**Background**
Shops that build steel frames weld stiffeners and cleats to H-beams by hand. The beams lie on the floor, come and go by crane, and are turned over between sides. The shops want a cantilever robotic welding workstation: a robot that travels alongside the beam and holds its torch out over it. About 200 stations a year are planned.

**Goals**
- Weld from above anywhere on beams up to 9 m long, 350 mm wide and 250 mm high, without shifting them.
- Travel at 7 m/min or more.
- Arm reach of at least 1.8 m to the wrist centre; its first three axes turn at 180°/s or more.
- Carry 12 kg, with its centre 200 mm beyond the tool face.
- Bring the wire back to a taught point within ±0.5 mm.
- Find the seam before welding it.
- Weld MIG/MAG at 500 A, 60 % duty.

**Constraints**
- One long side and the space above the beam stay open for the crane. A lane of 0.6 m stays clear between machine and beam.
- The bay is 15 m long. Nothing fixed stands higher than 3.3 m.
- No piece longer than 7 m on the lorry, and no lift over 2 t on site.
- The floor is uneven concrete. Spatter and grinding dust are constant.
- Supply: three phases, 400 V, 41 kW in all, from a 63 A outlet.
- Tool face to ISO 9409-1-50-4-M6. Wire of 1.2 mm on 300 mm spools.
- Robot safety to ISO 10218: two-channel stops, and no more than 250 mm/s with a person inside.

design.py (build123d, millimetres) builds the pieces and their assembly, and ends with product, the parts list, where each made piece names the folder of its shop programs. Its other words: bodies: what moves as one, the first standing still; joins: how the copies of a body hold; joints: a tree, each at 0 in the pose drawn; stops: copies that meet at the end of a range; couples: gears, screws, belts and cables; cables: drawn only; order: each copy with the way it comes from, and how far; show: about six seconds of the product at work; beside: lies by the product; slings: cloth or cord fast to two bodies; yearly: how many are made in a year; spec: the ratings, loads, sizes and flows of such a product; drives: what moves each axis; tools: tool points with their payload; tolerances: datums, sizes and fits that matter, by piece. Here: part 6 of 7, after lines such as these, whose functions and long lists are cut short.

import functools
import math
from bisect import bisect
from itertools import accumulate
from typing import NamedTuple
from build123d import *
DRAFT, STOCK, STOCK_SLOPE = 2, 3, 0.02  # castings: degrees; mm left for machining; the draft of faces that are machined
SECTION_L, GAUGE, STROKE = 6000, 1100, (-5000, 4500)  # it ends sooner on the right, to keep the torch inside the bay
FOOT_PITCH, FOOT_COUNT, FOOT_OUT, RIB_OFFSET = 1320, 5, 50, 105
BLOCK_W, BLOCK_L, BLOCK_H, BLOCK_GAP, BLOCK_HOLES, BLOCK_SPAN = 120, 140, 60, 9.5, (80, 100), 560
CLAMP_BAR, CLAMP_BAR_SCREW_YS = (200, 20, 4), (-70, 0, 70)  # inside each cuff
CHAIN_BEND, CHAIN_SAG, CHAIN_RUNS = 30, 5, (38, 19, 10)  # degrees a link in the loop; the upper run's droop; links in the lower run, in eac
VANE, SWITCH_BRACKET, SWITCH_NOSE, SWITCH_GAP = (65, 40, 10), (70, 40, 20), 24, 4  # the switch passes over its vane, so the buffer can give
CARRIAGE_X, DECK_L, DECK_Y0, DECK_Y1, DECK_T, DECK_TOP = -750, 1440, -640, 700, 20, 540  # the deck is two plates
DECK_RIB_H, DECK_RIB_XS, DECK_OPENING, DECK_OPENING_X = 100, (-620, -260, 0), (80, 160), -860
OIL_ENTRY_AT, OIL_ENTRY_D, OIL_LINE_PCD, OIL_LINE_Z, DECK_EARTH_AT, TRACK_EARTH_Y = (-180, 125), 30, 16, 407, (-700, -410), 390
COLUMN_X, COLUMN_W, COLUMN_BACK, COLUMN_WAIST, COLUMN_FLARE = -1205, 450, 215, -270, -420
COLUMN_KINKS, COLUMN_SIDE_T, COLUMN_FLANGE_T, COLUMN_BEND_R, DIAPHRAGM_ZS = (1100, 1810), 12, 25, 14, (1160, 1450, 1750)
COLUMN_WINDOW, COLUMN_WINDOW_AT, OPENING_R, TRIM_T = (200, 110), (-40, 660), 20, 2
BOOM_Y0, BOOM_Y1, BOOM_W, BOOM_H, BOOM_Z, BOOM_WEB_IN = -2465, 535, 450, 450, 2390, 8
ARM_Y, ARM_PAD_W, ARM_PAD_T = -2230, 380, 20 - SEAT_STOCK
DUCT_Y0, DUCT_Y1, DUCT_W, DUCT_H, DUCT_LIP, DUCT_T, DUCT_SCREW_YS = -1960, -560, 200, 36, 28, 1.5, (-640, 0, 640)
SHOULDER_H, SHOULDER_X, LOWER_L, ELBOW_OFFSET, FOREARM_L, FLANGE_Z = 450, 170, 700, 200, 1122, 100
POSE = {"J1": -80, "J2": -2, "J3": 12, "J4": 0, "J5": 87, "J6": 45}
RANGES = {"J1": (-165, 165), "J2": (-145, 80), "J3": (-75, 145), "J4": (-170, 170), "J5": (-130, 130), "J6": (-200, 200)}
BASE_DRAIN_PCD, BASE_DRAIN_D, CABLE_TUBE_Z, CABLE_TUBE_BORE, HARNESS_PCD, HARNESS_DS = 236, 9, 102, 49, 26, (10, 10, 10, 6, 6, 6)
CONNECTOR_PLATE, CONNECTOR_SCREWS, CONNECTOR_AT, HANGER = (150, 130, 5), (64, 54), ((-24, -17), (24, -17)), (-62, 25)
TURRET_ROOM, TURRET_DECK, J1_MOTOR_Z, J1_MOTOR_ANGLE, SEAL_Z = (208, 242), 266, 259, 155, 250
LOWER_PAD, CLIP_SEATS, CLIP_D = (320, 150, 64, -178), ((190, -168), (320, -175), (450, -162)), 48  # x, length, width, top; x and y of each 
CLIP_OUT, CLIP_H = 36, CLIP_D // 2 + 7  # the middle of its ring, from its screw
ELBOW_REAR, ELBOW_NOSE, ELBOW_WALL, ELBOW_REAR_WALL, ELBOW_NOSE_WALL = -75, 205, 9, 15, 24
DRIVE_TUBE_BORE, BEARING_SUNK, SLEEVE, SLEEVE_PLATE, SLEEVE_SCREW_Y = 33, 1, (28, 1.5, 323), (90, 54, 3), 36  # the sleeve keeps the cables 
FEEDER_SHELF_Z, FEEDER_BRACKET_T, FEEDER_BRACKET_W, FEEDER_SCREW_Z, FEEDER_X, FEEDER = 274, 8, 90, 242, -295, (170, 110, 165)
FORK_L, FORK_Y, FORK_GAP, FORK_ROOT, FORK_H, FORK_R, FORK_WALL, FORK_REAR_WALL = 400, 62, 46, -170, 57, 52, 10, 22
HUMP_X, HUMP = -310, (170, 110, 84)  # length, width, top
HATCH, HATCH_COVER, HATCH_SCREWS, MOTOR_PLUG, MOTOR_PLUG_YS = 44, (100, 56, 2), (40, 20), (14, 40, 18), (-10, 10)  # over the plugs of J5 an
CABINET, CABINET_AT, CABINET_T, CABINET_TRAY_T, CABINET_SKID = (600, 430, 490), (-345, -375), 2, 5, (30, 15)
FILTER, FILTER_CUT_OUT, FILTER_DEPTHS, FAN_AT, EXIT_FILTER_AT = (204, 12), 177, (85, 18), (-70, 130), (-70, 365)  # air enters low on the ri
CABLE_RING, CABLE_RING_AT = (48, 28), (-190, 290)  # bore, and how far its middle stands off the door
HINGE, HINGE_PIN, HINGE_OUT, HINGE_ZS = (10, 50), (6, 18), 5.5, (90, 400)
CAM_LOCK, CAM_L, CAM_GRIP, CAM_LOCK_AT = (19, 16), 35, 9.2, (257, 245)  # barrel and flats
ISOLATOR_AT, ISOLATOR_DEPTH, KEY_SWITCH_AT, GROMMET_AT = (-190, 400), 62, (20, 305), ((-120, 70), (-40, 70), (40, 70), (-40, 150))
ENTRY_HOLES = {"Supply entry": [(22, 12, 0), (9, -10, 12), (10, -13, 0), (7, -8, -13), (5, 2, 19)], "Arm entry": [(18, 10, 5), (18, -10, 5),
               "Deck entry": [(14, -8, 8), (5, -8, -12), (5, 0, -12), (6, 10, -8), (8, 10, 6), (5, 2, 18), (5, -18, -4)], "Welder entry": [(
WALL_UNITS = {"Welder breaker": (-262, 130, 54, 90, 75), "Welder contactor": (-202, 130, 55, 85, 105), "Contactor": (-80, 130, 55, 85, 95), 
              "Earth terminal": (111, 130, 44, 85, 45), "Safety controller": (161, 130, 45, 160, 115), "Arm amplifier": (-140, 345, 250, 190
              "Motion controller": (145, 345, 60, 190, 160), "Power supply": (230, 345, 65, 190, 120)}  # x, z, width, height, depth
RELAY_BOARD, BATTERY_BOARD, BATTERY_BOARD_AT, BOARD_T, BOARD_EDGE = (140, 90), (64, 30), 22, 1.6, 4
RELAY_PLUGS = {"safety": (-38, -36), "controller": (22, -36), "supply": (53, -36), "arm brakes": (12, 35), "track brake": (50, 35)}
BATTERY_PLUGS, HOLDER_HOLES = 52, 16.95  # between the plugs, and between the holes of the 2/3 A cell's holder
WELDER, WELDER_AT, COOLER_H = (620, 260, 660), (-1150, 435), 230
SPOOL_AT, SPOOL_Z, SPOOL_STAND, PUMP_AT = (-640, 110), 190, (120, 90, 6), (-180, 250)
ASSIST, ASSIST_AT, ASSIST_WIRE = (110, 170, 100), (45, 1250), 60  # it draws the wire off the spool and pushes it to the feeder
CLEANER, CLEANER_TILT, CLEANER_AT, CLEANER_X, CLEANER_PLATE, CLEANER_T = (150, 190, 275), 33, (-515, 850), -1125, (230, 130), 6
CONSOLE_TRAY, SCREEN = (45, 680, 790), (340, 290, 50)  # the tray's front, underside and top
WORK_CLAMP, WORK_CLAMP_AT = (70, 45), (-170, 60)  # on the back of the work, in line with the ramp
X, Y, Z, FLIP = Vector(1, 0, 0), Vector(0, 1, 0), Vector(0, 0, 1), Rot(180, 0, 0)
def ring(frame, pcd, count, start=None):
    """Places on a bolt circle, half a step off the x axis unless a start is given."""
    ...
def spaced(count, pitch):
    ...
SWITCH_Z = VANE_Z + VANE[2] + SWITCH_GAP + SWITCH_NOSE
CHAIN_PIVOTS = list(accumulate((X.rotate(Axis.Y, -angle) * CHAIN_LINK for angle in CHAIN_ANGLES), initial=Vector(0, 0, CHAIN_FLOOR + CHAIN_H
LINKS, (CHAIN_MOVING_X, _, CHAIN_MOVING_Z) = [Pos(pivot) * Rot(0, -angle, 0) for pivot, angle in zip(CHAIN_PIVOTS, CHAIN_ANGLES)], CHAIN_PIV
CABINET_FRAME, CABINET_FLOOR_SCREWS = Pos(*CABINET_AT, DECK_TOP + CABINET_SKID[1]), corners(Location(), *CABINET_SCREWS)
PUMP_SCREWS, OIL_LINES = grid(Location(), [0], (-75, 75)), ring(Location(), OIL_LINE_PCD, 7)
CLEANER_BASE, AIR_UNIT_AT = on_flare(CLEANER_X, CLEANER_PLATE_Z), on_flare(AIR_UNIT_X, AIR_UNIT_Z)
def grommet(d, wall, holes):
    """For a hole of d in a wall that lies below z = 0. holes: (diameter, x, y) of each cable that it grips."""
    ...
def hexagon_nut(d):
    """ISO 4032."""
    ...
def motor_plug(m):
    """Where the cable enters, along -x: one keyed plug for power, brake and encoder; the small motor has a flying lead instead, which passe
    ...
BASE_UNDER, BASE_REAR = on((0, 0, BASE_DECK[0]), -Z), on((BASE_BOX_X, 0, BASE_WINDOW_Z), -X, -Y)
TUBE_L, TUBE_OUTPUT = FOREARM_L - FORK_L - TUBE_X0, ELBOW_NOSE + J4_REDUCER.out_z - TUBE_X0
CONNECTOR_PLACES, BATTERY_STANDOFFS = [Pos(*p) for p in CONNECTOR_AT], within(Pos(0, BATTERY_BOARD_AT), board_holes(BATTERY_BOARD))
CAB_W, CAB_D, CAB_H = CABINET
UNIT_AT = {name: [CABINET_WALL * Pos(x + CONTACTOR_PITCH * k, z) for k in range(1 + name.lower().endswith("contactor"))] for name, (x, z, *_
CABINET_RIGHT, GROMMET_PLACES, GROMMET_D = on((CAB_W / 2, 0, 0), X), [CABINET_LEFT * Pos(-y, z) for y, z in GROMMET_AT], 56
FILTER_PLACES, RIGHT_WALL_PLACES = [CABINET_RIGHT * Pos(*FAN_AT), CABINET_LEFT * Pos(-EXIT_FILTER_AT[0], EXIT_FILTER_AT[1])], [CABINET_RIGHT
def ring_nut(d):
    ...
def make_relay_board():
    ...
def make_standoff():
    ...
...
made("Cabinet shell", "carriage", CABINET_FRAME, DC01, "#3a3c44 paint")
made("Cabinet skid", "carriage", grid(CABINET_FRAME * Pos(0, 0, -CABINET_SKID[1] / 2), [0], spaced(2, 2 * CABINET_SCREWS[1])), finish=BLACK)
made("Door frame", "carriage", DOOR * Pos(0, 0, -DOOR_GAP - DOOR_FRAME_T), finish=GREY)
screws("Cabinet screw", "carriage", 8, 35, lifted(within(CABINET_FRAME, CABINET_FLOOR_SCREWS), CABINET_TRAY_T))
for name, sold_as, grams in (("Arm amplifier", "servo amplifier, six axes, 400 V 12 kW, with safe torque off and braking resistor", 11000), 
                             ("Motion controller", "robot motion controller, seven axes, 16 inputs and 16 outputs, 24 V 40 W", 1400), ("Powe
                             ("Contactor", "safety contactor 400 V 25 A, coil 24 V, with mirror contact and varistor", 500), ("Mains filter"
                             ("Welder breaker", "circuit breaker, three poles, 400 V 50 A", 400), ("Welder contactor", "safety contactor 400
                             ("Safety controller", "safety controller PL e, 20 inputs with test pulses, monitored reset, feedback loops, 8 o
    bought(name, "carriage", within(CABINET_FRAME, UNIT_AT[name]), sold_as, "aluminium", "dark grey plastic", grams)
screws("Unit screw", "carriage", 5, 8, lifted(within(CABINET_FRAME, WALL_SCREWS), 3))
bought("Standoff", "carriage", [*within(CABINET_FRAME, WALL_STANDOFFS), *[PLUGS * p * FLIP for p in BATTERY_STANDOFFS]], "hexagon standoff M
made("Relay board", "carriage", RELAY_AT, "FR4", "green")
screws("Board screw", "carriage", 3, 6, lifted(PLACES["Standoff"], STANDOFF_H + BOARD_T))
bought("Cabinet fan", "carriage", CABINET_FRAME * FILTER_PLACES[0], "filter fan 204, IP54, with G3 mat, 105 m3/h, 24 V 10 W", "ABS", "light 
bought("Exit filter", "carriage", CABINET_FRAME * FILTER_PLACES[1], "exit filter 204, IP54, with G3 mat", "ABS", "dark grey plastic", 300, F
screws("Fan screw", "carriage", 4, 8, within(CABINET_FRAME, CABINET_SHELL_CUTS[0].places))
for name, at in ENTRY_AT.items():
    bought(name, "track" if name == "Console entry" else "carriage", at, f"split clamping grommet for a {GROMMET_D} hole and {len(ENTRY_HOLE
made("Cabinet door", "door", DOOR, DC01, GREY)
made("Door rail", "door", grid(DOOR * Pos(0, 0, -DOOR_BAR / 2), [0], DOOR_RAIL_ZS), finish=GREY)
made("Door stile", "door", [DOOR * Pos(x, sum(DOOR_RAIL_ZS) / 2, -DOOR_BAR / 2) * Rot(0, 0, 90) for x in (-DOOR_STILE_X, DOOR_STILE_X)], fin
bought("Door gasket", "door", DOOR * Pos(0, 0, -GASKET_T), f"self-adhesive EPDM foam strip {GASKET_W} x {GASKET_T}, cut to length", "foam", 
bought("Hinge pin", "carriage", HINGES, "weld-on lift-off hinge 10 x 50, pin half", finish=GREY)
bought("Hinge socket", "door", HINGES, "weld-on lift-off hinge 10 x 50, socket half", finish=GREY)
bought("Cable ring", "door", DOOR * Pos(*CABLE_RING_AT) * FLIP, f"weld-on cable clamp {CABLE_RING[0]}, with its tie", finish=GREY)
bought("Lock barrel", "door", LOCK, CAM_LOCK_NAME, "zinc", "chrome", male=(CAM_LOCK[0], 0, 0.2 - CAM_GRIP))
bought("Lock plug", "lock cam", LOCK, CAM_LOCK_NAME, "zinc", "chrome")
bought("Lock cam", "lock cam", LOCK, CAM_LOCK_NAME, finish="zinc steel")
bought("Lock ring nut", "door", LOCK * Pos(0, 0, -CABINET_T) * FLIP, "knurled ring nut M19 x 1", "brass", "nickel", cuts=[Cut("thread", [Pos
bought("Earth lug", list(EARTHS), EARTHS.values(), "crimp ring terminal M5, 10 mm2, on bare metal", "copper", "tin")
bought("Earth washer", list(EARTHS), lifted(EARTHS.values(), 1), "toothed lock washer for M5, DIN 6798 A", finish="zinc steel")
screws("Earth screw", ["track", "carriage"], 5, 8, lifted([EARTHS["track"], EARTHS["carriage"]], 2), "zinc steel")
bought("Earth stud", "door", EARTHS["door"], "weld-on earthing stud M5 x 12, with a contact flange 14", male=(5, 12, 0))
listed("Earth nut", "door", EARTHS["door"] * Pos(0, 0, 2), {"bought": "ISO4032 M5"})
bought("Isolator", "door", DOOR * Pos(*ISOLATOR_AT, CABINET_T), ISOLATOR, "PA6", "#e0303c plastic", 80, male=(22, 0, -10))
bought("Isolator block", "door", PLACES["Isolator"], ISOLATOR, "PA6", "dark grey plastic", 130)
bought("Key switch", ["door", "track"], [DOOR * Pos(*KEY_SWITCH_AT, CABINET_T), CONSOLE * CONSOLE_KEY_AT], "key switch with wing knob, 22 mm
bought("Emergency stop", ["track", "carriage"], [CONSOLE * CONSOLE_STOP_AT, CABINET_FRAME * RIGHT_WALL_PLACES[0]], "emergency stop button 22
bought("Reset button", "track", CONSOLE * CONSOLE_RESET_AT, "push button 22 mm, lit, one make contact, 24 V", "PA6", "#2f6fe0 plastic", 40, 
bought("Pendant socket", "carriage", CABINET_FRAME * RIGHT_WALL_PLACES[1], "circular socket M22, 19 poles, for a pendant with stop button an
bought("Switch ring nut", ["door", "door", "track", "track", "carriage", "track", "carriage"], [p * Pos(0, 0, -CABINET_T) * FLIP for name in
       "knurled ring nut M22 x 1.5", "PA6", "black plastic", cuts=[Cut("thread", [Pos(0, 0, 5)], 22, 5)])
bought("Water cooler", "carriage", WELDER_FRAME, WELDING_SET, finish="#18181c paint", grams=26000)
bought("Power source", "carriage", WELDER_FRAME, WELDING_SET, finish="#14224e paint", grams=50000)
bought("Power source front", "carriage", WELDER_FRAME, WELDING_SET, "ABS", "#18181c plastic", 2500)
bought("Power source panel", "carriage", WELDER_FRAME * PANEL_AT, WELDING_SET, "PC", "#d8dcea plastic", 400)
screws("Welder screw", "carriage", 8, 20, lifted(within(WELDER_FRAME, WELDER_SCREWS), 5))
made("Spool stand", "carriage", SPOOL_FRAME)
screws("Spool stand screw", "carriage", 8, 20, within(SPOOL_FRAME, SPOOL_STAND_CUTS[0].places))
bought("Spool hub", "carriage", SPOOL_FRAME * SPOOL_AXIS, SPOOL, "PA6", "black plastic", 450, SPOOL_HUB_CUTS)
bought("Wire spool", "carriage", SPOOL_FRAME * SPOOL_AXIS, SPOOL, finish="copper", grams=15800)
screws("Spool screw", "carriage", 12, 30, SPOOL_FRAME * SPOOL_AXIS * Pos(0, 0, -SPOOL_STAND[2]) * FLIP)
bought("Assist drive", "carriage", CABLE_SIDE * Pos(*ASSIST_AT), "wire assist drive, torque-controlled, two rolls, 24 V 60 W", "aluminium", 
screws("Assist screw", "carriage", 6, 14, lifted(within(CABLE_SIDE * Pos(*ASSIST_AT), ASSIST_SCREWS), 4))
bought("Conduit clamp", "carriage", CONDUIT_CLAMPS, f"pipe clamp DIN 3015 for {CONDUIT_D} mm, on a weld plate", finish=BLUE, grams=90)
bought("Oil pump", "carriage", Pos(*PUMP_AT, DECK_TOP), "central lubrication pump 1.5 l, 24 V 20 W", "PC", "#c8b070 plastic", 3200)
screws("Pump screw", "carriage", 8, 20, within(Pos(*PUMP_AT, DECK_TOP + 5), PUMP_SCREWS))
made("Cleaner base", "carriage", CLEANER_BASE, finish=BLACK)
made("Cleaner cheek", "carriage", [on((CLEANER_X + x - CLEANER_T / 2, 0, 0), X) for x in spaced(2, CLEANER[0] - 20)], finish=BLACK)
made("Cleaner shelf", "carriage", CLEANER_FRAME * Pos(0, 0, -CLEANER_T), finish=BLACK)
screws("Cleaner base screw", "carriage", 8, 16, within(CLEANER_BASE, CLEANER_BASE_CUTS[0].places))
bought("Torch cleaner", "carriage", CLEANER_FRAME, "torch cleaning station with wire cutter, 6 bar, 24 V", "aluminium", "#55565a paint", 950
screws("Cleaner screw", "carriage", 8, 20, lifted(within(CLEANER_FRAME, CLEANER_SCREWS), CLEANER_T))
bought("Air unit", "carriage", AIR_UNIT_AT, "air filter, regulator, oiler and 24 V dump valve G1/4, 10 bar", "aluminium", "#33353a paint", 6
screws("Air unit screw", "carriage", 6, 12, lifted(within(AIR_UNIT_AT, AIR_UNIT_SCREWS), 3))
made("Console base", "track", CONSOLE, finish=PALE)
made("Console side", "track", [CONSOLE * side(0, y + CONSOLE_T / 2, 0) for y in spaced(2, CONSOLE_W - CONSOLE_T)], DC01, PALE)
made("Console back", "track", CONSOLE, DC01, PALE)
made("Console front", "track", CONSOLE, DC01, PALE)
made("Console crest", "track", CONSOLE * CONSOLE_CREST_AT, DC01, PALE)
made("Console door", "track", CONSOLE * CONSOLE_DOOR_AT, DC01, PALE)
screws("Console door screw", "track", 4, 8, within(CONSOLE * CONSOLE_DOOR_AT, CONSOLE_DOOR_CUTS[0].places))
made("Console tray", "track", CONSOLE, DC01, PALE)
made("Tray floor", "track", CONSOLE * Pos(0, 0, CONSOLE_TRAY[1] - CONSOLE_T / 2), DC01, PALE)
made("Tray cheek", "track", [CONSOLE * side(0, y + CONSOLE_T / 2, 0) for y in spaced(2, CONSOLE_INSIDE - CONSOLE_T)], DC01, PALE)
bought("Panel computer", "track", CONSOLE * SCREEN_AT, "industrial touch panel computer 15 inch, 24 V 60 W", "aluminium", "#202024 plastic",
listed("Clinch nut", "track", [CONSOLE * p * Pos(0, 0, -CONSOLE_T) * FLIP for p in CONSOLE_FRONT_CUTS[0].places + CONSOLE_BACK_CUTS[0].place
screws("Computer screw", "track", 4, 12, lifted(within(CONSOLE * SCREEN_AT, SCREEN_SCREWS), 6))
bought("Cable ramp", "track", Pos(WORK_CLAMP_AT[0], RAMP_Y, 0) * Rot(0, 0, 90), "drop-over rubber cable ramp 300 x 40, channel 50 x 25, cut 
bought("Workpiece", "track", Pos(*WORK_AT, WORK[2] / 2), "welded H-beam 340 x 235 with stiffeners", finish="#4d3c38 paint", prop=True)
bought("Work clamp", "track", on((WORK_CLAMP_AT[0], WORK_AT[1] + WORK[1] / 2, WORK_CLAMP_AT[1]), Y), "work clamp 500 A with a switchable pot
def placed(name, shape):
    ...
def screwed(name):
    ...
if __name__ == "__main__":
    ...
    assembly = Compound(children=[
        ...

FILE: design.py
        *placed("Standoff", make_standoff()),  # Standoff
        *placed("Relay board", make_relay_board()),  # Relay board
        *screwed("Board screw"),  # Board screw
        *placed("Cabinet fan", filter_unit(FILTER_DEPTHS[0])),  # Cabinet fan
        *placed("Exit filter", filter_unit(FILTER_DEPTHS[1])),  # Exit filter
        *screwed("Fan screw"),  # Fan screw
        *placed("Supply entry", grommet(GROMMET_D, CABINET_T, ENTRY_HOLES["Supply entry"])),  # Supply entry
        *placed("Arm entry", grommet(GROMMET_D, CABINET_T, ENTRY_HOLES["Arm entry"])),  # Arm entry
        *placed("Deck entry", grommet(GROMMET_D, CABINET_T, ENTRY_HOLES["Deck entry"])),  # Deck entry
        *placed("Welder entry", grommet(GROMMET_D, CABINET_T, ENTRY_HOLES["Welder entry"])),  # Welder entry
        *placed("Console entry", grommet(GROMMET_D, CABINET_T, ENTRY_HOLES["Console entry"])),  # Console entry
        *placed("Cabinet door", make_cabinet_door()),  # Cabinet door
        *placed("Door rail", make_door_rail()),  # Door rail
        *placed("Door stile", make_door_stile()),  # Door stile
        *placed("Door gasket", make_door_gasket()),  # Door gasket
        *placed("Hinge pin", make_hinge_pin()),  # Hinge pin
        *placed("Hinge socket", make_hinge_socket()),  # Hinge socket
        *placed("Cable ring", make_cable_ring()),  # Cable ring
        *placed("Lock barrel", make_lock_barrel()),  # Lock barrel
        *placed("Lock plug", make_lock_plug()),  # Lock plug
        *placed("Lock cam", make_lock_cam()),  # Lock cam
        *placed("Lock ring nut", ring_nut(CAM_LOCK[0])),  # Lock ring nut
        *placed("Earth lug", make_earth_lug()),  # Earth lug
        *placed("Earth washer", make_earth_washer()),  # Earth washer
        *screwed("Earth screw"),  # Earth screw
        *placed("Earth stud", make_earth_stud()),  # Earth stud
        *placed("Earth nut", hexagon_nut(5)),  # Earth nut
        *placed("Isolator", make_isolator()),  # Isolator
        *placed("Isolator block", make_isolator_block()),  # Isolator block
        *placed("Key switch", make_key_switch()),  # Key switch
        *placed("Emergency stop", make_emergency_stop()),  # Emergency stop
        *placed("Reset button", make_reset_button()),  # Reset button
        *placed("Pendant socket", make_pendant_socket()),  # Pendant socket
        *placed("Switch ring nut", ring_nut(22)),  # Switch ring nut
        *placed("Water cooler", make_water_cooler()),  # Water cooler
        *placed("Power source", make_power_source()),  # Power source
        *placed("Power source front", make_power_source_front()),  # Power source front
        *placed("Power source panel", make_power_source_panel()),  # Power source panel
        *screwed("Welder screw"),  # Welder screw
        *placed("Spool stand", make_spool_stand()),  # Spool stand
        *screwed("Spool stand screw"),  # Spool stand screw
        *placed("Spool hub", make_spool_hub()),  # Spool hub
        *placed("Wire spool", make_wire_spool()),  # Wire spool
        *screwed("Spool screw"),  # Spool screw
        *placed("Assist drive", make_assist_drive()),  # Assist drive
        *screwed("Assist screw"),  # Assist screw
        *placed("Conduit clamp", make_conduit_clamp()),  # Conduit clamp
        *placed("Oil pump", make_oil_pump()),  # Oil pump
        *screwed("Pump screw"),  # Pump screw
        *placed("Cleaner base", make_cleaner_base()),  # Cleaner base
        *placed("Cleaner cheek", make_cleaner_cheek()),  # Cleaner cheek
        *placed("Cleaner shelf", make_cleaner_shelf()),  # Cleaner shelf
        *screwed("Cleaner base screw"),  # Cleaner base screw
        *placed("Torch cleaner", make_torch_cleaner()),  # Torch cleaner
        *screwed("Cleaner screw"),  # Cleaner screw
        *placed("Air unit", make_air_unit()),  # Air unit
        *screwed("Air unit screw"),  # Air unit screw
        *placed("Console base", make_console_base()),  # Console base
        *placed("Console side", make_console_side()),  # Console side
        *placed("Console back", make_console_back()),  # Console back
        *placed("Console front", make_console_front()),  # Console front
        *placed("Console crest", make_console_crest()),  # Console crest
        *placed("Console door", make_console_door()),  # Console door
        *screwed("Console door screw"),  # Console door screw
        *placed("Console tray", make_console_tray()),  # Console tray
        *placed("Tray floor", make_tray_floor()),  # Tray floor
        *placed("Tray cheek", make_tray_cheek()),  # Tray cheek
        *placed("Panel computer", make_panel_computer()),  # Panel computer
        *placed("Clinch nut", make_clinch_nut()),  # Clinch nut
        *screwed("Computer screw"),  # Computer screw
        *placed("Workpiece", make_workpiece()),  # Workpiece
        *placed("Work clamp", make_work_clamp()),  # Work clamp
        *placed("Cable ramp", make_cable_ramp()),  # Cable ramp
    ])

# ================================================================ the product


def copy(name, *numbers):
    """The names of a piece's copies: all, or those numbered."""
    return [f"{name}-{k}" for k in numbers or range(1, len(PLACES[name]) + 1)]


def point(frame, *at):
    return [round(v, 3) for v in (frame * Pos(*at)).position] if at else [round(v, 3) for v in frame.position]


def way(frame, direction=Z):
    return [round(v, 6) for v in (frame * Pos(*direction)).position - frame.position]


def put(copies, direction=Z, travel=100, frame=Location()):
    return {"put": copy(copies) if isinstance(copies, str) else copies, "from": way(frame, direction), "travel": travel}


def fit(name, *numbers, travel=None, sign=1):
    """Steps for copies that go in along their own z, those of one direction together."""
    sets = {}
    for each_copy in copy(name, *numbers):
        place = PLACES[name][int(each_copy.rpartition("-")[2]) - 1]
        sets.setdefault(tuple(round(v, 4) + 0 for v in way(place, Z * sign)), []).append(each_copy)
    return [put(copies, direction, travel or SCREWS[name][1] + 2) for direction, copies in sets.items()]


def tuck(name, numbers, *moves):
    """A step for copies that come in from the side before they go along their own z."""
    return {"put": copy(name, *numbers), "path": [way(Location(), move) for move in moves]}


def fit_radially(name, frame, out=90, lift=2):
    """Screws behind a flange: each comes in toward the axis of the frame, then goes along it."""
    radial = lambda p: (frame.inverse() * p).position - Z * (frame.inverse() * p).position.Z
    return [tuck(name, [k], way(p, Z * (SCREWS[name][1] + lift)), way(frame, radial(p).normalized() * out)) for k, p in enumerate(PLACES[name], 1)]


def beside_webs(name, along):
    """Fasteners between a beam's flanges come in from the side of the web that they lie on."""
    sides = {}
    for k, p in enumerate(PLACES[name], 1):
        out = math.copysign(120, p.position.Y - math.copysign(GAUGE / 2, p.position.Y))
        sides.setdefault((tuple(way(p, Z * along)), out), []).append(k)
    return [tuck(name, numbers, first, Y * out) for (first, out), numbers in sides.items()]


def group(name, first, *steps_after):
    flat = [s for step in steps_after for s in (step if isinstance(step, list) else [step])]
    return {"group": name, "steps": [{"put": copy(first) if isinstance(first, str) else first}, *flat]}


def run(k, count):
    """The numbers of the k-th lot of count copies."""
    return range((k - 1) * count + 1, k * count + 1)


def motor(j):
    """Stator, rotor, brake and encoder."""
    m = MOTORS[j][0]
    number = [k for k in MOTORS if MOTORS[k][0] is m].index(j) + 1
    return [f"{MOTOR_NAMES[m][0]} {part}-{number}" for part in ("stator", "rotor", "brake", "encoder")]


def reducer(j):
    return [f"{j} reducer {part}-1" for part in ("case", "output", "input")]


def bearing(size, k):
    return [f"Bearing {size} {part} ring-{k}" for part in ("outer", "inner")]


def fit_motor(j, what=None):
    return [put(what or motor(j), -Z, 130 if j in ("J5", "J6") else 60, MOTORS[j][1]), *fit(f"{j[0].upper()}{j[1:]} motor screw")]


def joined(how, firsts, seconds):
    return [[a, b, how] for a in (copy(firsts) if isinstance(firsts, str) else firsts) for b in (copy(seconds) if isinstance(seconds, str) else seconds)]


def weld(firsts, *others):
    """MAG fillet welds; TIG on the cabinet, the console and the cable sleeve."""
    return [join for seconds in others for join in joined("weld", firsts, seconds)]


JOINS, ORDER, SECTION_TIES = [], [], [copy("Supply tie", k) + copy("Cross tie", *run(k, FOOT_COUNT - 1)) for k in (1, 2)]
SECTION_TIES[1] += copy("Cross tie")[-1:]  # the right-hand post's
for k in range(1, 5):
    web, flanges, ends, ribs = copy("Beam web", k), copy("Bottom flange", k) + copy("Top flange", k), copy("Beam end plate", *run(k, 2)), copy("Beam rib", *run(k, 2 * FOOT_COUNT))
    seats, strips = copy("Rail seat", k) + (copy("Rack seat", k - 2) if k > 2 else []), copy("Datum strip", *run(k - 2, 2)) if k > 2 else []
    JOINS += weld(web, flanges, ends, ribs, SECTION_TIES[1 - k % 2]) + weld(flanges, ends) + weld(flanges[1:], seats, strips)
    JOINS += weld(copy("Nose root", k) + copy("Nose cheek", *run(k, 2)), copy("Nose top", k), copy("Nose keel", k)) + weld(copy("Nose root", k), copy("Nose cheek", *run(k, 2)))
    ORDER += [group(f"beam {k}", flanges[:1], put(web), put(flanges[1:]), fit("Beam end plate", *run(k, 2), travel=30), put(ribs, -Y, 100, BEAMS[k - 1]), [put(flats) for flats in (strips, seats) if flats]),
              group(f"nose {k}", copy("Nose root", k), *[put(copies, X, 50, NOSES[k - 1]) for copies in (copy("Nose keel", k), copy("Nose top", k), copy("Nose cheek", *run(k, 2)))])]
for k in (1, 2):
    ties, feet = SECTION_TIES[k - 1], [*run(k, FOOT_COUNT), *run(k + 2, FOOT_COUNT)]
    sides, inside_trough = copy("Chain trough", *run(k, 2)), (copy("Glide bar"), copy("Anchor plate"))[k - 1]
    JOINS += weld(sides, ties) + weld(copy("Buffer post", k), ties[-1:], copy("Switch vane", k)) + weld(copy("Striker", k), copy("Switch bracket", k))
    ORDER += [group(f"section {k}", [f"@beam {k}"], put(ties, Y), put([f"@beam {k + 2}"], Y), put(sides + copy("Buffer post", k), Z, 300), put(inside_trough + copy("Switch vane", k) + copy("Home vane")[k - 1:], Z, 150),
                    put(copy("Foot collar", *feet), -Z, 20), put(copy("Levelling foot", *feet), -Z, 90), tuck("Foot nut", feet[:FOOT_COUNT], Z * 40, Y * -90), tuck("Foot nut", feet[FOOT_COUNT:], Z * 40, Y * 90))]
COLUMN_SIDES, COLUMN_ENDS = copy("Column side") + copy("Column cable side"), copy("Column flange") + copy("Head flange")
JOINS += weld("Home vane", SECTION_TIES[0][-2:-1]) + weld("Anchor plate", copy("Chain trough", 3, 4)) + [join for k in (1, 2) for join in weld(copy("Glide bar", k), copy("Chain trough", k))]
JOINS += weld("Column deck", "Cabinet deck", "Girder", "Skirt", "Deck rib", copy("Striker", 1)) + weld(copy("Striker", 1), copy("Switch bracket", 3))
JOINS += weld("Cabinet deck", "Girder", "Chain skirt", copy("Striker", 2), "Chain bracket") + weld("Girder", "Skirt", "Chain skirt", "Deck rib")
JOINS += weld(copy("Girder", 1), "Block pad") + weld(copy("Girder", 2), "Master pad", "Drive plate") + weld("Drive plate", "Jack lug")
JOINS += weld(COLUMN_SIDES, "Column back", "Column front", COLUMN_ENDS) + weld("Column diaphragm", "Column back", "Column side") + weld(COLUMN_ENDS, "Column back", "Column front")
JOINS += weld("Boom web", "Boom bottom", "Boom top", "Boom diaphragm", "Boom end") + weld("Boom bottom", "Boom flange", "Arm pad", "Boom end") + weld("Boom top", "Eye pad", "Boom end")
JOINS += weld("Cabinet tray", "Cabinet shell", "Cabinet skid") + weld("Door frame", "Cabinet shell", "Cabinet tray") + weld("Cleaner cheek", "Cleaner base", "Cleaner shelf")
JOINS += weld("Sleeve plate", "Cable sleeve") + weld("Console crest", "Console front") + weld("Conduit clamp", copy("Boom web", 1))

JOINS += weld("Console side", "Console base", "Console back", "Console front") + weld("Console tray", "Console back", "Tray floor", "Tray cheek") + weld("Tray floor", "Console back", "Tray cheek")
JOINS += weld("Cabinet shell", "Hinge pin") + weld("Cabinet door", "Hinge socket", "Earth stud", "Cable ring", "Door rail", "Door stile") + joined("glue", "Door gasket", "Cabinet door") + joined("magnet", "Work clamp", "Workpiece")
for rubber, wall in (*[(name, "Cabinet shell") for name in CABINET_ENTRIES], ("Console entry", "Console front"), ("Deck trim", "Column deck"), ("Window trim", "Column cable side"),
                     ("Oil line grommet", "Cabinet deck")):
    JOINS += joined("snap", rubber, wall)
for firsts, seconds in (("Cable tube", "Arm base"), ("Shaft seal", "Turret"), ("Wrist seal", "Tool flange"), ("Wrist sleeve", "Wrist body"), ("Harness clamp", "Cable tube"),
                        ("J4 gear", "Drive tube"), (bearing(6808, 1)[:1], "Elbow housing"), (bearing(6808, 1)[1:], "Drive tube"), (bearing(6808, 2)[:1], "Bearing housing"), (bearing(6808, 2)[1:], "Trunnion"),
                        ("Bearing 6802 outer ring", "Trunnion"), ("Bearing 6802 inner ring", "Mitre shaft"),
                        (copy("Dowel", 1, 2), "Column deck"), (copy("Dowel", 3, 4), "Head flange"), (copy("Dowel", 5, 6), "Arm pad"), ("Tool dowel", "Tool flange"), (copy("Clinch nut")[:4], "Console front"), (copy("Clinch nut")[4:], "Console back"),
                        (copy("Splice dowel", 1, 2), copy("Beam end plate", 2)), (copy("Splice dowel", 3, 4), copy("Beam end plate", 5))):
    JOINS += joined("press", firsts, seconds)

for k, name in enumerate(BELLOWS, 1):
    ends = [copy("Nose plate", (1, 3, 2, 4)[k - 1]), copy("Bellows plate", k)][::1 if k < 3 else -1]
    ORDER += [group(f"cover {k}", name, put(copy("Clamp bar", *run(k, 2)), -Z, 120), put(ends[0], -X, 20), put(ends[1], X, 20), fit("Clamp bar screw", *run(k, 2 * len(CLAMP_BAR_SCREW_YS))))]

ORDER += [
    group("carriage frame", "Column deck", put("Cabinet deck", X), put("Girder", -Z), put("Deck rib", -Z, 120), put(copy("Skirt") + copy("Chain skirt"), -Z, 120), put(copy("Block pad") + copy("Master pad") + copy("Drive plate"), -Z), put("Jack lug", -Z), put(copy("Striker") + copy("Chain bracket"), -Z),
          put("Switch bracket", -Z, 200)),
    group("jack screw", "Jack screw", fit("Jack nut", travel=40, sign=-1)),
    group("carriage", ["@carriage frame"], put("Gearbox slide", -Z), put(copy("End washer")[1:], -Y, 200), fit("Slide screw", travel=140), put(["@jack screw"], -Y, 50),
          put(copy("Planetary case") + copy("Planetary output") + copy("Planetary input"), Z, 250), fit("Planetary screw"), put("Track pinion", -Z, 40), put(copy("End washer", 1), -Z, 10), fit("Pinion screw"),
          fit_motor("track"), fit("Overtravel switch", travel=40), fit("Home switch", travel=40), put(copy("Dowel", 1, 2), Z, 30), put(copy("Deck trim") + copy("Oil line grommet"), Z, 30)),
    group("column", "Column side", put("Column back", X), put("Column diaphragm", X), put("Column front", X), put("Column cable side", X), put("Column flange", -Z), put("Head flange"), put(copy("Dowel", 3, 4), Z, 30),
          put("Window trim", X, 20), fit("Hand hole cover", travel=20), fit("Hand hole screw")),
    group("boom", "Boom bottom", put("Boom web"), put("Boom diaphragm", Z, 450), put("Boom top"), put(copy("Boom end", 1), -Y), put(copy("Boom end", 2), Y), put(copy("Boom flange") + copy("Arm pad"), -Z), put("Eye pad"),
          put("Lifting eye", Z, 35), put(copy("Dowel", 5, 6), -Z, 30), put("Conduit clamp", X, 20)),
    group("J1 drive", reducer("J1"), put("J1 gear", Z, 20, TURRET), fit("J1 gear screw")),
    group("J1 motor", motor("J1"), put("J1 pinion", -Z, 50, TURRET), fit("Set screw", 7, travel=12)),
    group("connector panel", "Connector plate", fit("Arm connector", travel=25), fit("Connector ring nut", travel=22), fit("Standoff", *run(3, 4), travel=8), fit("Battery board", 1, travel=20), fit("Board screw", *run(3, 4))),
    group("base", "Arm base", put("Cable tube", Z, 40, BASE), put("Harness clamp", -Z, 25, BASE), put(["@connector panel"], Z, 40, PLUGS), fit("Connector plate screw"), fit("Stop block", travel=30), fit("Stop block screw")),
    group("J4 drive", reducer("J4"), put("Drive tube", -X, 20, ELBOW), fit("Drive tube screw"), put("J4 gear", -X, 50, ELBOW), fit("Set screw", 1, travel=12)),
    group("J4 motor", motor("J4"), put("J4 pinion", X, 30, ELBOW), fit("Set screw", 2, travel=12)),
    group("sleeve", "Sleeve plate", put("Cable sleeve", X, 10, ELBOW)),
    group("elbow", "Elbow housing", put(reducer("J3"), -Y, 90, ELBOW), fit("J3 case screw"), fit_motor("J3"), put(["@J4 drive"], X, 300, ELBOW), fit("J4 case screw"), put(bearing(6808, 1), -X, 15, ELBOW), fit_motor("J4", ["@J4 motor"]),
          put(["@sleeve"], -X, SLEEVE[2] + 10, ELBOW), fit("Sleeve screw")),
    group("J6 drive", reducer("J6"), put("Mitre wheel", -Z, 30, WRIST), fit("Set screw", 9, travel=12)),
    group("trunnion", "Trunnion", put(bearing(6802, 1), -Z, 15, J6_SHAFT), put("Mitre shaft", Z, 60, J6_SHAFT), put(bearing(6802, 2), Z, 40, J6_SHAFT), put("Mitre pinion", -Z, 25, J6_SHAFT), fit("Set screw", 8, travel=12)),
    group("wrist support", "Bearing housing", put(bearing(6808, 2), -Z, 20, HOUSING_AT)),
    *[group(f"{j} motor", copy("Motor plate", k), fit_motor(j), fit("Timing pulley", 2 * k - 1, travel=25), fit("Set screw", 2 * k + 1, travel=12)) for k, j in ((1, "J5"), (2, "J6"))],
    group("hatch", "Hatch cover", fit("Motor plugs", travel=10, sign=-1), fit("Plug screw")),
    group("tool flange", "Tool flange", fit("Tool dowel", travel=15)),
    group("lower arm", "Lower arm", fit("Stop buffer", 2, 3, travel=20)),
    group("wrist", "Wrist fork", put("Wrist body", X, 120, FORK), put(reducer("J5"), Y, 40, FORK), fit("J5 case screw"), fit("J5 output screw", travel=100), put(["@J6 drive"], Z, 70, WRIST), fit("J6 case screw"),
          put(["@trunnion"], Z, 70, J6_SHAFT), fit("Trunnion screw"), put(["@wrist support"], Z, 45, J6_SHAFT), fit("Housing screw"),
          put(["@J5 motor"], Y, 120, FORK), put(["@J6 motor"], -Y, 120, FORK), fit("Motor plate screw"), fit("Timing pulley", 2, 4, travel=25),
          {"put": copy("J5 belt") + copy("J6 belt"), "in_place": "wound"},  # endless belts: each driven pulley goes onto its shaft inside its belt, and then the motor plate is drawn back
          fit("Set screw", 4, 6, travel=12), fit("Belt cover", travel=40), fit("Cover screw"), put(["@hatch"], -Z, 40, FORK), fit("Hatch screw"),
          put(["@tool flange"], Z, 20, WRIST), fit("J6 output screw"), fit("Wrist seal", travel=15), fit("Wrist sleeve", travel=150)),
    group("arm", "Turret", put("Shaft seal", -Z, 90, TURRET), fit("Stop buffer", 1, travel=20), put(["@J1 drive"], -Z, 80, TURRET), fit("J1 case screw"), fit_motor("J1", ["@J1 motor"]), put(["@base"], -Z, 150, BASE), fit("J1 output screw"),
          put(reducer("J2"), -Y, 100, TURRET), fit("J2 case screw"), fit_motor("J2"), put(["@lower arm"], -Y, 30, LOWER), fit("J2 output screw"), put(["@elbow"], Y, 30, ELBOW), fit("J3 output screw"), fit("Grease plug", travel=15),
          put("Forearm tube", X, 30, ELBOW), fit_radially("J4 output screw", TUBE), put(["@wrist"], X, 30, FORK), fit_radially("Fork screw", TUBE), fit("Hose clip", travel=20), fit("Clip screw"), fit("Hanger screw")),
    group("cabinet box", "Cabinet tray", put("Cabinet skid", -Z), put("Cabinet shell", Z, 500), put("Door frame", -Y), put("Hinge pin", -X, 20)),
    group("door", "Cabinet door", put("Hinge socket", -Y, 20), put(copy("Earth stud") + copy("Cable ring") + copy("Door rail"), Y, 15), put("Door stile", Y, 15), put("Door gasket", Y, 15), fit("Earth lug", 3, travel=15), fit("Earth washer", 3, travel=15), fit("Earth nut", travel=15), fit("Isolator", travel=40), fit("Key switch", 1, travel=20),
          fit("Switch ring nut", 1, 2, travel=35), put("Isolator block", Y, 30), put(copy("Lock barrel") + copy("Lock plug"), -Y, 25), fit("Lock ring nut", travel=20), put("Lock cam", Y, 10)),
    group("console face", "Console front", fit("Clinch nut", 1, 2, 3, 4, travel=5), put("Console crest", Y, 20, CONSOLE * CONSOLE_CREST_AT)),
    group("console rear", "Console back", fit("Clinch nut", 5, 6, 7, travel=5)),
    group("cleaner bracket", "Cleaner base", put("Cleaner cheek", Z, 50, CLEANER_BASE), fit("Cleaner shelf", travel=30)),
    group("torch mount", "Shock sensor", fit("Sensor bracket", travel=20), put("Seam sensor", Y, 50, TOOL), fit("Sensor screw")),
    group("tray", "Console tray", put("Tray floor", -Z), put(copy("Tray cheek", 1), -Y), put(copy("Tray cheek", 2), Y)),
    group("console", "Console base", put(copy("Console side", 1), -Y), put(["@console rear"], Y), put(["@console face"], Y), put(copy("Console side", 2), Y), put(["@tray"], -X),
          fit("Key switch", 2, travel=20), fit("Emergency stop", 1, travel=45), fit("Reset button", travel=35), fit("Switch ring nut", 3, travel=36),
          tuck("Switch ring nut", [4, 6], *[way(CONSOLE * SCREEN_AT, move) for move in (Z * -42, Y * 200, Z * 100)]), fit("Console entry", travel=15), fit("Panel computer", travel=60), fit("Computer screw"),
          fit("Console door", travel=20), fit("Console door screw")),
    {"put": ["@section 1"]}, put("Splice dowel", X, 15), put(["@section 2"], X), *beside_webs("Splice bolt", 37), *beside_webs("Splice nut", 20),
    *[put(copy("Profile rail", *run(k, 2))) for k in (1, 2, 3)], *fit("Rail screw"), put(copy("Rack")[::2]), put(copy("Rack")[1::2]), *fit("Rack screw"), put("Guide block", -X, SECTION_L + 200),
    put(["@nose 1", "@nose 3"], -X), put(["@nose 2", "@nose 4"], X), *beside_webs("Nose screw", 27), *fit("End buffer", travel=25), put(copy("Junction box") + copy("Guard box")), *fit("Junction box screw"), put(copy("Drag chain") + copy("Chain lower run"), Z, 300), *fit("Anchor screw"),
    put(["@carriage"], Z, 300), *fit("Block screw", travel=150), *fit("Chain screw", travel=70), put(copy("Side guard", 1), -Y), put(copy("Side guard", 2), Y), *fit("Guard screw"),
    *[{"put": [f"@cover {k}" for k in run(n, 2)], "path": [[out, 0, 0], [0, 0, 250]]} for n, out in ((1, -8), (2, 8))], *fit("Bellows screw"), *fit("Nose plate screw"),
    put(["@column"]), *fit("Column foot screw"), put(["@boom"]), *fit("Column head screw"), put("Cable duct", -Z), *fit("Duct screw"), put(["@arm"], -Z, 40), *fit_radially("Base screw", BASE, 150, STOCK + 2),
    put(["@cabinet box"]), *fit("Cabinet screw"), tuck("Welder breaker", [1], Y * -120, X * 40, Y * -350), put([c for name in list(WALL_UNITS)[1:] for c in copy(name)], -Y, 450), *fit("Unit screw"),
    *fit("Standoff", *range(1, 9), travel=8), tuck("Relay board", [1], Y * -200, X * -30, Y * -250), *fit("Battery board", 2, travel=450), *fit("Board screw", *range(1, 9)),
    *fit("Cabinet fan", travel=100), *fit("Exit filter", travel=30), *fit("Fan screw"), *fit("Emergency stop", 2, travel=45), *fit("Pendant socket", travel=25), *fit("Switch ring nut", 5, 7, travel=45),
    put([c for name in CABINET_ENTRIES for c in copy(name)], -X, 15), {"put": ["@door"], "path": [[0, 0, HINGE_PIN[1] + 2], [-20, 0, 0], [0, -100, 0]]},  # it is hung open, and then shut and locked
    *fit("Earth lug", 1, 2, travel=10), *fit("Earth washer", 1, 2, travel=10), *fit("Earth screw"),
    put([c for name in ("Water cooler", "Power source", "Power source front", "Power source panel") for c in copy(name)]), *fit("Welder screw"), put("Oil pump"), *fit("Pump screw"),
    put("Spool stand"), *fit("Spool stand screw"), put(copy("Spool hub") + copy("Wire spool"), Z, 350), *fit("Spool screw"), *fit("Assist drive", travel=30), *fit("Assist screw"),
    *fit("Air unit", travel=30), *fit("Air unit screw"), put(["@cleaner bracket"], Z, 50, CLEANER_BASE), *fit("Cleaner base screw"), *fit("Torch cleaner", travel=50), *fit("Cleaner screw"),
    put("Feeder bracket", -X, 30, ELBOW), *fit("Feeder bracket screw"), put("Wire feeder", Y, 150, ELBOW), *fit("Feeder screw"),
    put(["@torch mount"], Z, 20, TOOL), *fit("Shock sensor screw", travel=85), put([c for name in ("Torch body", "Torch neck", "Gas nozzle", "Contact tip") for c in copy(name)], Z, 20, TOOL),
    put(["@console"]), put("Workpiece", -X, 300), *fit("Work clamp", travel=30), put("Cable ramp")]


def hinge(name, parent, child, frame, direction=Z, **more):
    limits = {"range": [end - POSE[name] for end in RANGES[name]]} if name in RANGES else {}
    return {"name": name, "type": "hinge", "on": parent, "moves": child, "at": point(frame), "axis": way(frame, direction), **limits, **more}


def couple(follows, drive, ratio, first, second, **more):
    return {"follows": follows, "drive": drive, **({"ratio": ratio} if ratio else {}), "between": [first, second], **more}


def drive(j, rated, peak, speed, **more):
    return {"joint": j, "by": motor(j)[:2], "rated": rated, "peak": peak, "speed": speed, "brake": True, **more}


FRAMES = {"turret": TURRET, "lower arm": LOWER, "elbow": ELBOW, "forearm": FORK, "wrist": WRIST, "flange": TOOL}
SLEEVE_END = ELBOW_REAR - SLEEVE_PLATE[2] + SLEEVE[2]
BLACK_CABLE, GREY_CABLE, GREEN_HOSE, BLUE_HOSE, EARTH_WIRE, OIL_TUBE = "black rubber", "#b9b9bd plastic", "#4fae62 plastic", "#2f8be6 plastic", "#8fc32a plastic", "#d9c58a plastic"


def via(body, *points, frame=None, shift=(0, 0, 0)):
    """Corners of a cable's way, in the body's own frame unless another is given."""
    return [(body, ((frame or FRAMES.get(body, Location())) * Pos(Vector(p) + shift)).position) for p in points]


def cable(d, finish, *legs, bend=6):
    """A cable from corner to corner, each rounded to so many diameters as there is room for."""
    way_points = [corner for leg in legs for corner in leg]
    runs = [b - a for (_, a), (_, b) in zip(way_points, way_points[1:])]
    wants = [0, *(bend * d * math.tan(math.radians(a.get_angle(b) / 2)) + 1 for a, b in zip(runs, runs[1:])), 0]
    shares = [min(1, r.length / (a + b or 1)) for r, a, b in zip(runs, wants, wants[1:])]
    backs = [want * min(a, b) for want, a, b in zip(wants, [1, *shares], [*shares, 1])]
    through = []
    for k, straight in enumerate(runs):
        along = straight.normalized()
        ends = [(way_points[k][0], way_points[k][1] + along * backs[k]), (way_points[k + 1][0], way_points[k + 1][1] - along * backs[k + 1])]
        for body, p in ends[:1 + (straight.length - backs[k] - backs[k + 1] > 2)]:
            through.append([body, [round(v, 1) for v in p], [round(v, 3) for v in along]])
    if backs[-2] > runs[-1].length - 2:
        through.append([way_points[-1][0], [round(v, 1) for v in way_points[-1][1]], through[-1][2]])
    return {"d": d, "finish": finish, "through": through}


def to_box(box, way_out, y, *floor, out=180):
    """Along the floor and up into the side of a box that faces so along x."""
    x, y, z = box.position + (65 * way_out, y, 45)
    return via("track", *floor, (x + out * way_out, y, floor[-1][2]), (x + out * way_out, y, z), (x, y, z))


def chain_lane(lane, *before):
    """Up between the trough's feet, through the drag chain, each in its own division, and up through the deck."""
    y, x = (-45, -24, -6, 10, 23, 37, 50)[lane], -140 - 20 * lane
    loop = [*CHAIN_PIVOTS[CHAIN_RUNS[0]:CHAIN_RUNS[0] + 180 // CHAIN_BEND], CHAIN_PIVOTS[-1 - CHAIN_RUNS[2] - CHAIN_RUNS[1]], CHAIN_PIVOTS[-1 - CHAIN_RUNS[2]], (DECK_OPENING_X, 0, CHAIN_MOVING_Z), (DECK_OPENING_X, 0, DECK_TOP + 190 - 15 * lane)]
    rise = via("track", *before, (x, 0.6 * y, Vector(before[-1]).Z), (x, 0.6 * y, CHAIN_PIVOTS[0].Z), CHAIN_PIVOTS[0] + Y * y)
    return rise + via("carriage", *loop, shift=(0, y, 0))

def entry(name, k, out=130):
    """From outside through a grommet's k-th hole."""
    _, x, y = ENTRY_HOLES[name][k]
    return via(next(body for body, copies in BODIES.items() if f"{name}-1" in copies), (x, y, out), (x, y, -20), frame=ENTRY_AT[name])


def socket(name, plug=0, dx=0, dz=0, out=70, copy_number=1):
    """Into one of a wall unit's plugs, or one of the relay board's, from the front."""
    if name in RELAY_PLUGS:
        x, y = RELAY_PLUGS[name]
        return via("carriage", (x + dx, y, out + 40), (x + dx, y, BOARD_T + 10), frame=RELAY_AT)
    _, _, w, h, depth = WALL_UNITS[name]
    x = spaced(w // 40, 40)[plug] + dx
    return via("carriage", (x, dz - h / 4, depth + 12 + out), (x, dz - h / 4, depth + 12), frame=CABINET_FRAME * UNIT_AT[name][copy_number - 1])


def inside(*points):
    return via("carriage", *points, frame=CABINET_FRAME)


def safety(k, out=70):
    """From the safety controller's k-th terminal."""
    return socket("Safety controller", dx=10 * (k % 2) - 5, dz=9 * (k // 2) - 27, out=out)[::-1]


def to_door(u, v, z, *after):
    """In a bight that lets the door open, and up through the ring on it."""
    (x, high), y = CABLE_RING_AT, CABLE_RING[1] - CAB_D / 2
    return inside((4 * u - 10, v - 120, z), (4 * u - 10, v - 150, high - 85)) + via("door", (x + u, y + v, high - 85), (x + u, y + v, high), *after, frame=CABINET_FRAME)


def to_isolator(u, v, z):
    return to_door(u, v, z, (ISOLATOR_AT[0] + u, CABLE_RING[1] - CAB_D / 2 + v, ISOLATOR_AT[1] - 27))


def to_earth(body, out=50):
    return via(body, (20 + out, 0, 8), (30, 0, 3), (20, 0, 3), frame=EARTHS[body])


def oil_line(k, *corners_after):
    """From the pump through the deck, and on under the ribs."""
    (x, y, _), z = OIL_LINES[k].position + OIL_ENTRY_AT, DECK_TOP + 40 + 10 * k
    return via("carriage", (x, PUMP_AT[1] - 54, z), (x, y, z), *[(*p, OIL_LINE_Z) for p in ((x, y), (x - 20, 205 + 5 * k), *corners_after)])


def to_block(k):
    """Into the end cap that faces the middle of the carriage."""
    (x, y, _), lanes = BLOCKS[k].position, [205 + 5 * k, -375 - 5 * k]
    end, across = math.copysign(1, CARRIAGE_X - x), [(-720 - 5 * k, lane) for lane in lanes] * (y < 0)
    return oil_line(k, *across, (x + end * 110, lanes[y < 0]), (x + end * 110, y), (x + end * BLOCK_L / 2, y))


def to_switch(k, hole, aside=0):
    """Out of the cabinet, down through the deck, and round its striker to the k-th switch."""
    (x, y, _), drop = SWITCHES[k].position, DECK_OPENING_X + (-20, 20, 0)[k]
    return inside((-200, 30, 58)) + entry("Deck entry", hole, 60)[::-1] + via("carriage", (-740, -200, 570), (drop, -66, 600), (drop, -66, 400), (drop, -150, 400), (x + aside, -150, 400), (x + aside, -150, 480),
                                                                              *[(x + aside, y, 480)] * bool(aside), (x, y, 480), (x, y, SWITCH_Z + SWITCH_BRACKET[2] + 15))


def over_the_arm(aside=0):
    """In a low loop under the elbow, along the forearm and half round the fork."""
    return (via("elbow", (-420, 0, 430), (-200, 0, 630), (170, 0, 620), (330, 55, 290), shift=(0, aside, 0))
            + via("forearm", (-680, 62, -10), (-430, 114, -20), (-230, 122, -40), (-185, 90, -105), (-130, -122, -100), (-140, -118, 10), (-50, -114, 72), (100, -60, 60), shift=(-aside, 0, aside)))


def boom_lane(lane, out=90):
    """In by the column's window, up past its hand hole, through the slot in its head and along the duct."""
    x, y, z = COLUMN_X + (50, 30, 14, 2, -8, -17, -26, -47)[lane], 22 * lane - 118, COLUMN_WINDOW_AT[1]
    slot = BOOM_Z - COLUMN_FLANGE_T / 2
    return via("carriage", (COLUMN_X + COLUMN_W / 2 + out, y, z), (x, y, z), (x, y, 1850), (x, -200, slot), (x, DUCT_Y1 + 40, slot), (x, DUCT_Y0 + 100, BOOM_Z - 22), (x, DUCT_Y0 - 50, BOOM_Z - 22))


def through_clip(k, *xs):
    return via(next(body for body, copies in BODIES.items() if f"Hose clip-{k}" in copies), *[(x, CLIP_OUT, CLIP_H) for x in xs or [0]], frame=CLIPS[k - 1])


def bundled(middle, u, v):
    """The corners of a line that lies u and v off the middle of a bundle."""
    ways = [(b - a).normalized() for (_, a), (_, b) in zip(middle, middle[1:])]
    offset, found = Plane((0, 0, 0), x_dir=ways[0].cross(Z), z_dir=ways[0]).from_local_coords((u, v)), []
    for (body, p), a, b in zip(middle, [ways[0], *ways], [*ways, ways[-1]]):
        mitre = (a + b).normalized()
        found.append((body, p + offset - a * (offset.dot(mitre) / a.dot(mitre))))
        offset -= mitre * (2 * offset.dot(mitre))
    return found


def dress_pack(u, v):
    """Round the arm's base to its clip, in a loop of 1.3 m for J1's whole turn to the turret's clip, in a bow of 0.65 m for J2's, and down the outside of the lower arm."""
    to_hanger = via("carriage", (COLUMN_X + 222, ARM_Y + 150, BOOM_Z - 90), (COLUMN_X + 222, ARM_Y - 130, BOOM_Z - 70)) + through_clip(4, -105, 0, 130)
    loop = via("carriage", (-300, 150, 620), frame=BASE) + via("turret", (-40, 440, 620), frame=BASE) + through_clip(5, 330, 0, -380)
    lower = via("lower arm", (110, CLIP_SEATS[0][1] - CLIP_H - 5, CLIP_OUT)) + [corner for k in (1, 2, 3) for corner in through_clip(k)]
    return bundled(to_hanger + loop + lower + via("lower arm", (660, -200, CLIP_OUT + 5)), u, v)


def feeder_inlet(y, z, out=95):
    return via("elbow", (FEEDER_X - FEEDER[0] / 2 - out, y, z), (FEEDER_X - FEEDER[0] / 2, y, z))


def to_motor(j, out=45):
    m, at, body = MOTORS[j]
    return via(body, motor_plug(m) + X * out, motor_plug(m), frame=at)


def harness(k):
    """From a connector in the base through J1, and for the later axes in a bight for J2's whole range, through the lower arm and J4."""
    (u, v, _), z = ring(Location(), HARNESS_PCD, 6, 0)[k].position, (0, 0, -11, -2, 5, 12)[k]
    start = (BASE_REAR * CONNECTOR_PLACES[k // 3] * Pos(10 * (k % 3 - 1), 0, CONNECTOR_PLATE[2] - 20)).position
    legs = via("carriage", start, start + X * 70, (u, v, 38), (u, v, TURRET_DECK), frame=BASE) + via("turret", (u, v, TURRET_DECK + 60), frame=BASE)
    if k < 2:
        return legs + via("turret", (12 + 14 * k, 110, 400))
    legs += via("turret", (-30, -50, 420), (-230, -50, 560), (-110, -45, 760), shift=(0, z, 0))
    legs += via("lower arm", (250, -40, 0), (330, -130, 0), (418, -124, 0), (490, -52, 0), (530, -20, -70), (570, 50, 10), shift=(0, 0, z)) + via("elbow", (-125 - z, 85, -50))
    if k < 4:
        return legs
    y, high = 4.5 * (2 * k - 9), ELBOW_OFFSET + 7
    sleeve = via("elbow", (-125 - z, 85, high - 25), (-125 - z, y, high), (ELBOW_REAR, y, high), (SLEEVE_END, y, high))
    return legs + sleeve + via("forearm", (-FORK_L - TUBE_L + 130, 2.5 * y, 0), (-FORK_L - 20, 2.5 * y, -12), (28 - FORK_L, 2.5 * y, -24)) + to_plug(k - 4, -1)


def to_plug(k, end):
    """Into an end of the k-th plug under the fork's hatch."""
    _, length, depth = MOTOR_PLUG
    return via("forearm", *[(HUMP_X + end * x, MOTOR_PLUG_YS[k], depth - HUMP[2]) for x in (length / 2 + 26, length / 2)])


# Supply rails
#   400 V 3~, 63 A: mains, the junction box's fuses, drag chain (4 x 16 mm2, rated for bends of five diameters), the door's isolator, which cuts everything, and the welder breaker's line side.
#   400 V 3~, 50 A: welder breaker, two welder contactors in series, power source (31 kVA).
#   400 V 3~, 20 A: from that breaker's line side to the filter and its breaker, two contactors in series, both amplifiers (10 kVA).
#   24 V, 20 A: power supply behind the filter; motion controller 1.7 A, safety controller with four contactors and the dump valve 2 A, fan 0.4 A, console 2.5 A, relay board 5 A (brakes).
#   3.6 V: a lithium cell on each battery board, for the encoders' turn counters: one to both arm connectors, one to the track amplifier's encoder plug.
#   Welding current, 500 A at 60 %: power source, 120 mm2 lead in the dress pack, feeder, water-cooled power cable, torch; back by the work clamp and two 50 mm2 leads through the chain, clear of the guides and the boxes.
#   Earth: a core of every 400 V cable; the track has a lead from the junction box, deck and door have theirs from the cabinet's terminal.
# Motors, each with brake and encoder in one hybrid cable
#   Track, 7 A and 10 A peak, which the amplifier's limit keeps to the gearbox's 650 N m: track amplifier, 14 mm cable. The home switch goes to the motion controller.
#   J1, J2 (7 A, 21 A peak), J3 (4 A, 12 A peak): arm amplifier, trunk 1, connector 1, a 10 mm cable each.
#   J4, J5, J6 (1.5 A, 4.5 A peak): arm amplifier, trunk 2, connector 2, a 6 mm cable each; J5 and J6 are plugged under the fork's hatch.
#   Brakes: the relay board's seven outputs, by way of the amplifiers' plugs.
# Stop circuit, two channels with test pulses, to the safety controller: the buttons on console and cabinet, the pendant's button and enabling switch, the guard box's gate, curtain and fence buttons, both overtravel switches.
#   A stop at once drops the welder contactors (arc, wire and gas) and the cleaner's air, and has the motion controller brake; after 0.5 s the amplifiers' torque, their contactors and the relay board's brake rail go off.
#   Nothing comes on again until all mirror contacts have closed and the console's reset button is pressed and let go.
#   The door's key switch selects set-up mode, at 250 mm/s on the enabling switch, in which the carriage may be driven back off a vane; the console's turns its computer on.
# Seam sensor: controller, 12 mm hose; the shock sensor's contact joins it by a 4 mm lead. Feeder, assist drive and gas valve: power source. Cleaner and oil pump: the controller's outputs.
# Wire: spool, assist drive, 12 mm conduit with no bend under R150, feeder, and with the gas a 10 mm conduit through J4 and the wrist.
# Water: cooler, dress pack, feeder, torch, and back round the power cable. Gas: drag chain, dress pack, the feeder's valve. Air: drag chain, air unit, cleaner.
WELDER_REAR, WELDER_FRONT, WELDER_Y = WELDER_AT[0] + WELDER_L / 2, WELDER_AT[0] - WELDER_L / 2 - 10, WELDER_AT[1]
SOCKET_Z, DRESS_R, WIRE_X = DECK_TOP + COOLER_H + 50, 120, COLUMN_X + COLUMN_W / 2 + ASSIST_WIRE
CONSOLE_LEADS = [via("track", (0, 0, -depth), (0, 0, -depth - 36), frame=CONSOLE * at) + via("track", (300, 16 * k - 8, 800), (300, 16 * k - 8, 70), frame=CONSOLE) + entry("Console entry", k, 120)[::-1]
                 for k, (at, depth) in enumerate(((SCREEN_AT, SCREEN[2]), (CONSOLE_STOP_AT, 40)))]
CABLES = [
    # Along the floor
    cable(28, BLACK_CABLE, to_box(JUNCTION, 1, 45, (700, 1400, 14), (620, 800, 14))), cable(10, GREY_CABLE, CONSOLE_LEADS[1], to_box(GUARD_BOX, -1, 30, (-700, 1300, 5), (-600, 800, 5))),
    cable(4, GREY_CABLE, via("track", (0, 0, -16), (0, 0, -36), frame=CONSOLE * CONSOLE_KEY_AT), via("track", (60, 0, -SCREEN[2] - 25), (60, 0, -SCREEN[2]), frame=CONSOLE * SCREEN_AT), bend=4),
    cable(4, GREY_CABLE, via("track", (0, 0, -30), (0, 0, -60), (-72, 0, -60), (-72, 0, -40), frame=CONSOLE * CONSOLE_RESET_AT), bend=4),
    # Through the drag chain
    cable(22, BLACK_CABLE, chain_lane(0, JUNCTION.position + (-65, 25, 45), JUNCTION.position + (-230, 25, 45), JUNCTION.position + (-230, 25, -160)), via("carriage", (-850, -480, 690)), entry("Supply entry", 0, 150), to_isolator(-11, 0, 70), bend=4),
    *[cable(16, BLACK_CABLE, via("track", (way * 7, 0, WORK_CLAMP[1]), (way * 7, 0, WORK_CLAMP[1] + 32), frame=PLACES["Work clamp"][0]), chain_lane(k, (WORK_CLAMP_AT[0] + 10 * way, -1363, 8)),
            via("carriage", (-870, y, 600), (-1580, y, 600), (-1580, WELDER_Y + 60 - 8 * way, 600), (-1580, WELDER_Y + 60 - 8 * way, SOCKET_Z), (WELDER_FRONT, WELDER_Y + 60 - 8 * way, SOCKET_Z)), bend=5) for k, way, y in ((1, 1, 232), (2, -1, 250))],
    cable(9, GREY_CABLE, CONSOLE_LEADS[0], chain_lane(3, (-700, 1320, 5), (-200, 800, 5)), via("carriage", (-800, -100, 660), (-830, -470, 640)), entry("Supply entry", 1), inside((-200, -110, 82), (140, -90, 82)), socket("Motion controller", dx=-5, dz=-20, out=100)),
    cable(10, GREY_CABLE, chain_lane(4, GUARD_BOX.position + (65, 0, 45), GUARD_BOX.position + (140, 0, 45), GUARD_BOX.position + (140, 0, -120)), via("carriage", (-810, -100, 630), (-820, -460, 610)), entry("Supply entry", 2),
          inside((-200, -110, 64), (156, -60, 64)), safety(0, 80)[::-1]),
    cable(10, GREEN_HOSE, chain_lane(5, (820, 1400, 5), (0, 760, 5), (-240, 300, 5)), via("carriage", (-800, -52, 660)), boom_lane(3, 110), dress_pack(17, -5), via("elbow", (-215, -90, 60), (-230, -75, 280), (-460, -50, 400)), feeder_inlet(-30, 250), bend=DRESS_R / 10),
    cable(8, BLUE_HOSE, chain_lane(6, (850, 1420, 4), (-30, 770, 4), (-260, 300, 4)), via("carriage", (-920, 20, 590), (-920, -520, 590)), via("carriage", (190, 0, 50), (48, 0, 50), frame=AIR_UNIT_AT)),
    cable(8, BLACK_CABLE, via("carriage", (-48, 0, 50), (-130, 0, 50), (-150, 220, 70), frame=AIR_UNIT_AT), via("carriage", (-170, 60, 35), (-CLEANER[0] / 2, 60, 35), frame=CLEANER_FRAME)),
    cable(22, BLACK_CABLE, socket("Welder breaker", out=100)[::-1], inside((34, 23, 65)), to_isolator(11, 0, 65), bend=4),
    cable(9, BLACK_CABLE, socket("Welder breaker", dx=-5, dz=13, out=160)[::-1], socket("Mains filter", dx=-5, dz=12, out=150)),
    cable(9, BLACK_CABLE, socket("Welder breaker", dx=-5, dz=-13, out=70)[::-1], socket("Welder contactor", dx=-5, dz=-6, out=40)),
    *[cable(9, BLACK_CABLE, socket(name, dx=-5, dz=6, out=45)[::-1], socket(name, dx=-5, dz=6, out=45, copy_number=2)) for name in ("Welder contactor", "Contactor")],
    cable(22, BLACK_CABLE, socket("Welder contactor", dx=5, out=133, copy_number=2)[::-1], entry("Welder entry", 0, 110)[::-1], via("carriage", (-720, -200, 980), (-720, WELDER_Y + 60, 1050), (WELDER_REAR, WELDER_Y + 60, 1050)), bend=4),
    cable(9, BLACK_CABLE, socket("Mains filter", dx=-5, dz=-10, out=90)[::-1], socket("Contactor", dx=-5, dz=-6, out=75)),
    cable(9, BLACK_CABLE, socket("Contactor", dx=5, dz=6, out=175, copy_number=2)[::-1], socket("Arm amplifier", 2, out=85)),
    cable(8, BLACK_CABLE, socket("Arm amplifier", 5, dz=20, out=40)[::-1], socket("Track amplifier", 0, dz=20)),
    cable(6, BLACK_CABLE, socket("Mains filter", dx=6, out=120)[::-1], socket("Power supply", dz=-25, out=80)),
    cable(5, GREY_CABLE, socket("Power supply", dz=25, out=80)[::-1], socket("Motion controller", dx=5, dz=25, out=40)),
    cable(6, GREY_CABLE, socket("Power supply", dx=5, dz=-8, out=40)[::-1], socket("supply")),
    cable(4, GREY_CABLE, socket("Power supply", dz=8, out=150)[::-1], inside((170, -70, 280)), via("carriage", (0, 60, -FILTER_DEPTHS[0] - 45), (0, 60, -FILTER_DEPTHS[0]), frame=CABINET_FRAME * FILTER_PLACES[0])),
    cable(3, GREY_CABLE, via("carriage", (BATTERY_PLUGS / 2, 0, BOARD_T + 7), (BATTERY_PLUGS / 2, 0, 240), frame=TRACK_BATTERY), socket("Track amplifier", 1, dz=-5, out=50)),
    # Control and brakes
    cable(5, GREY_CABLE, socket("Motion controller", dx=-5, dz=25)[::-1], socket("Track amplifier", 1, dz=25, out=40)),
    cable(5, GREY_CABLE, socket("Motion controller", dx=-5, dz=10, out=120)[::-1], socket("Arm amplifier", 4, dz=20, out=60)),
    cable(6, GREY_CABLE, socket("Motion controller", dx=5, dz=-25, out=30)[::-1], socket("controller")),
    cable(7, GREY_CABLE, socket("arm brakes", out=230)[::-1], socket("Arm amplifier", 5, dz=-20, out=65)),
    cable(4, GREY_CABLE, socket("track brake", out=180)[::-1], socket("Track amplifier", 1, dz=-20, out=30)),
    cable(5, GREY_CABLE, socket("Motion controller", dx=-5, dz=33, out=90)[::-1], inside((140, -50, 58)), to_switch(2, 6, 70)),
    # Stop circuit
    *[cable(5, GREY_CABLE, safety(1 + k, 50 + 10 * k), to_switch(k, 1 + k)) for k in (0, 1)],
    cable(5, GREY_CABLE, safety(3, 150), to_door(0, -16, 130, (CABLE_RING_AT[0], 12 - CAB_D / 2, 335), *[(KEY_SWITCH_AT[0], y - CAB_D / 2, KEY_SWITCH_AT[1]) for y in (70, 14)])),
    *[cable(5, GREY_CABLE, safety(4 + k, 200 + 10 * k), via("carriage", (0, 0, -120), (0, 0, -depth), frame=CABINET_FRAME * at)) for k, (at, depth) in enumerate(zip(RIGHT_WALL_PLACES, (40, 20)))],
    cable(5, GREY_CABLE, safety(6, 30), socket("safety", out=100)),
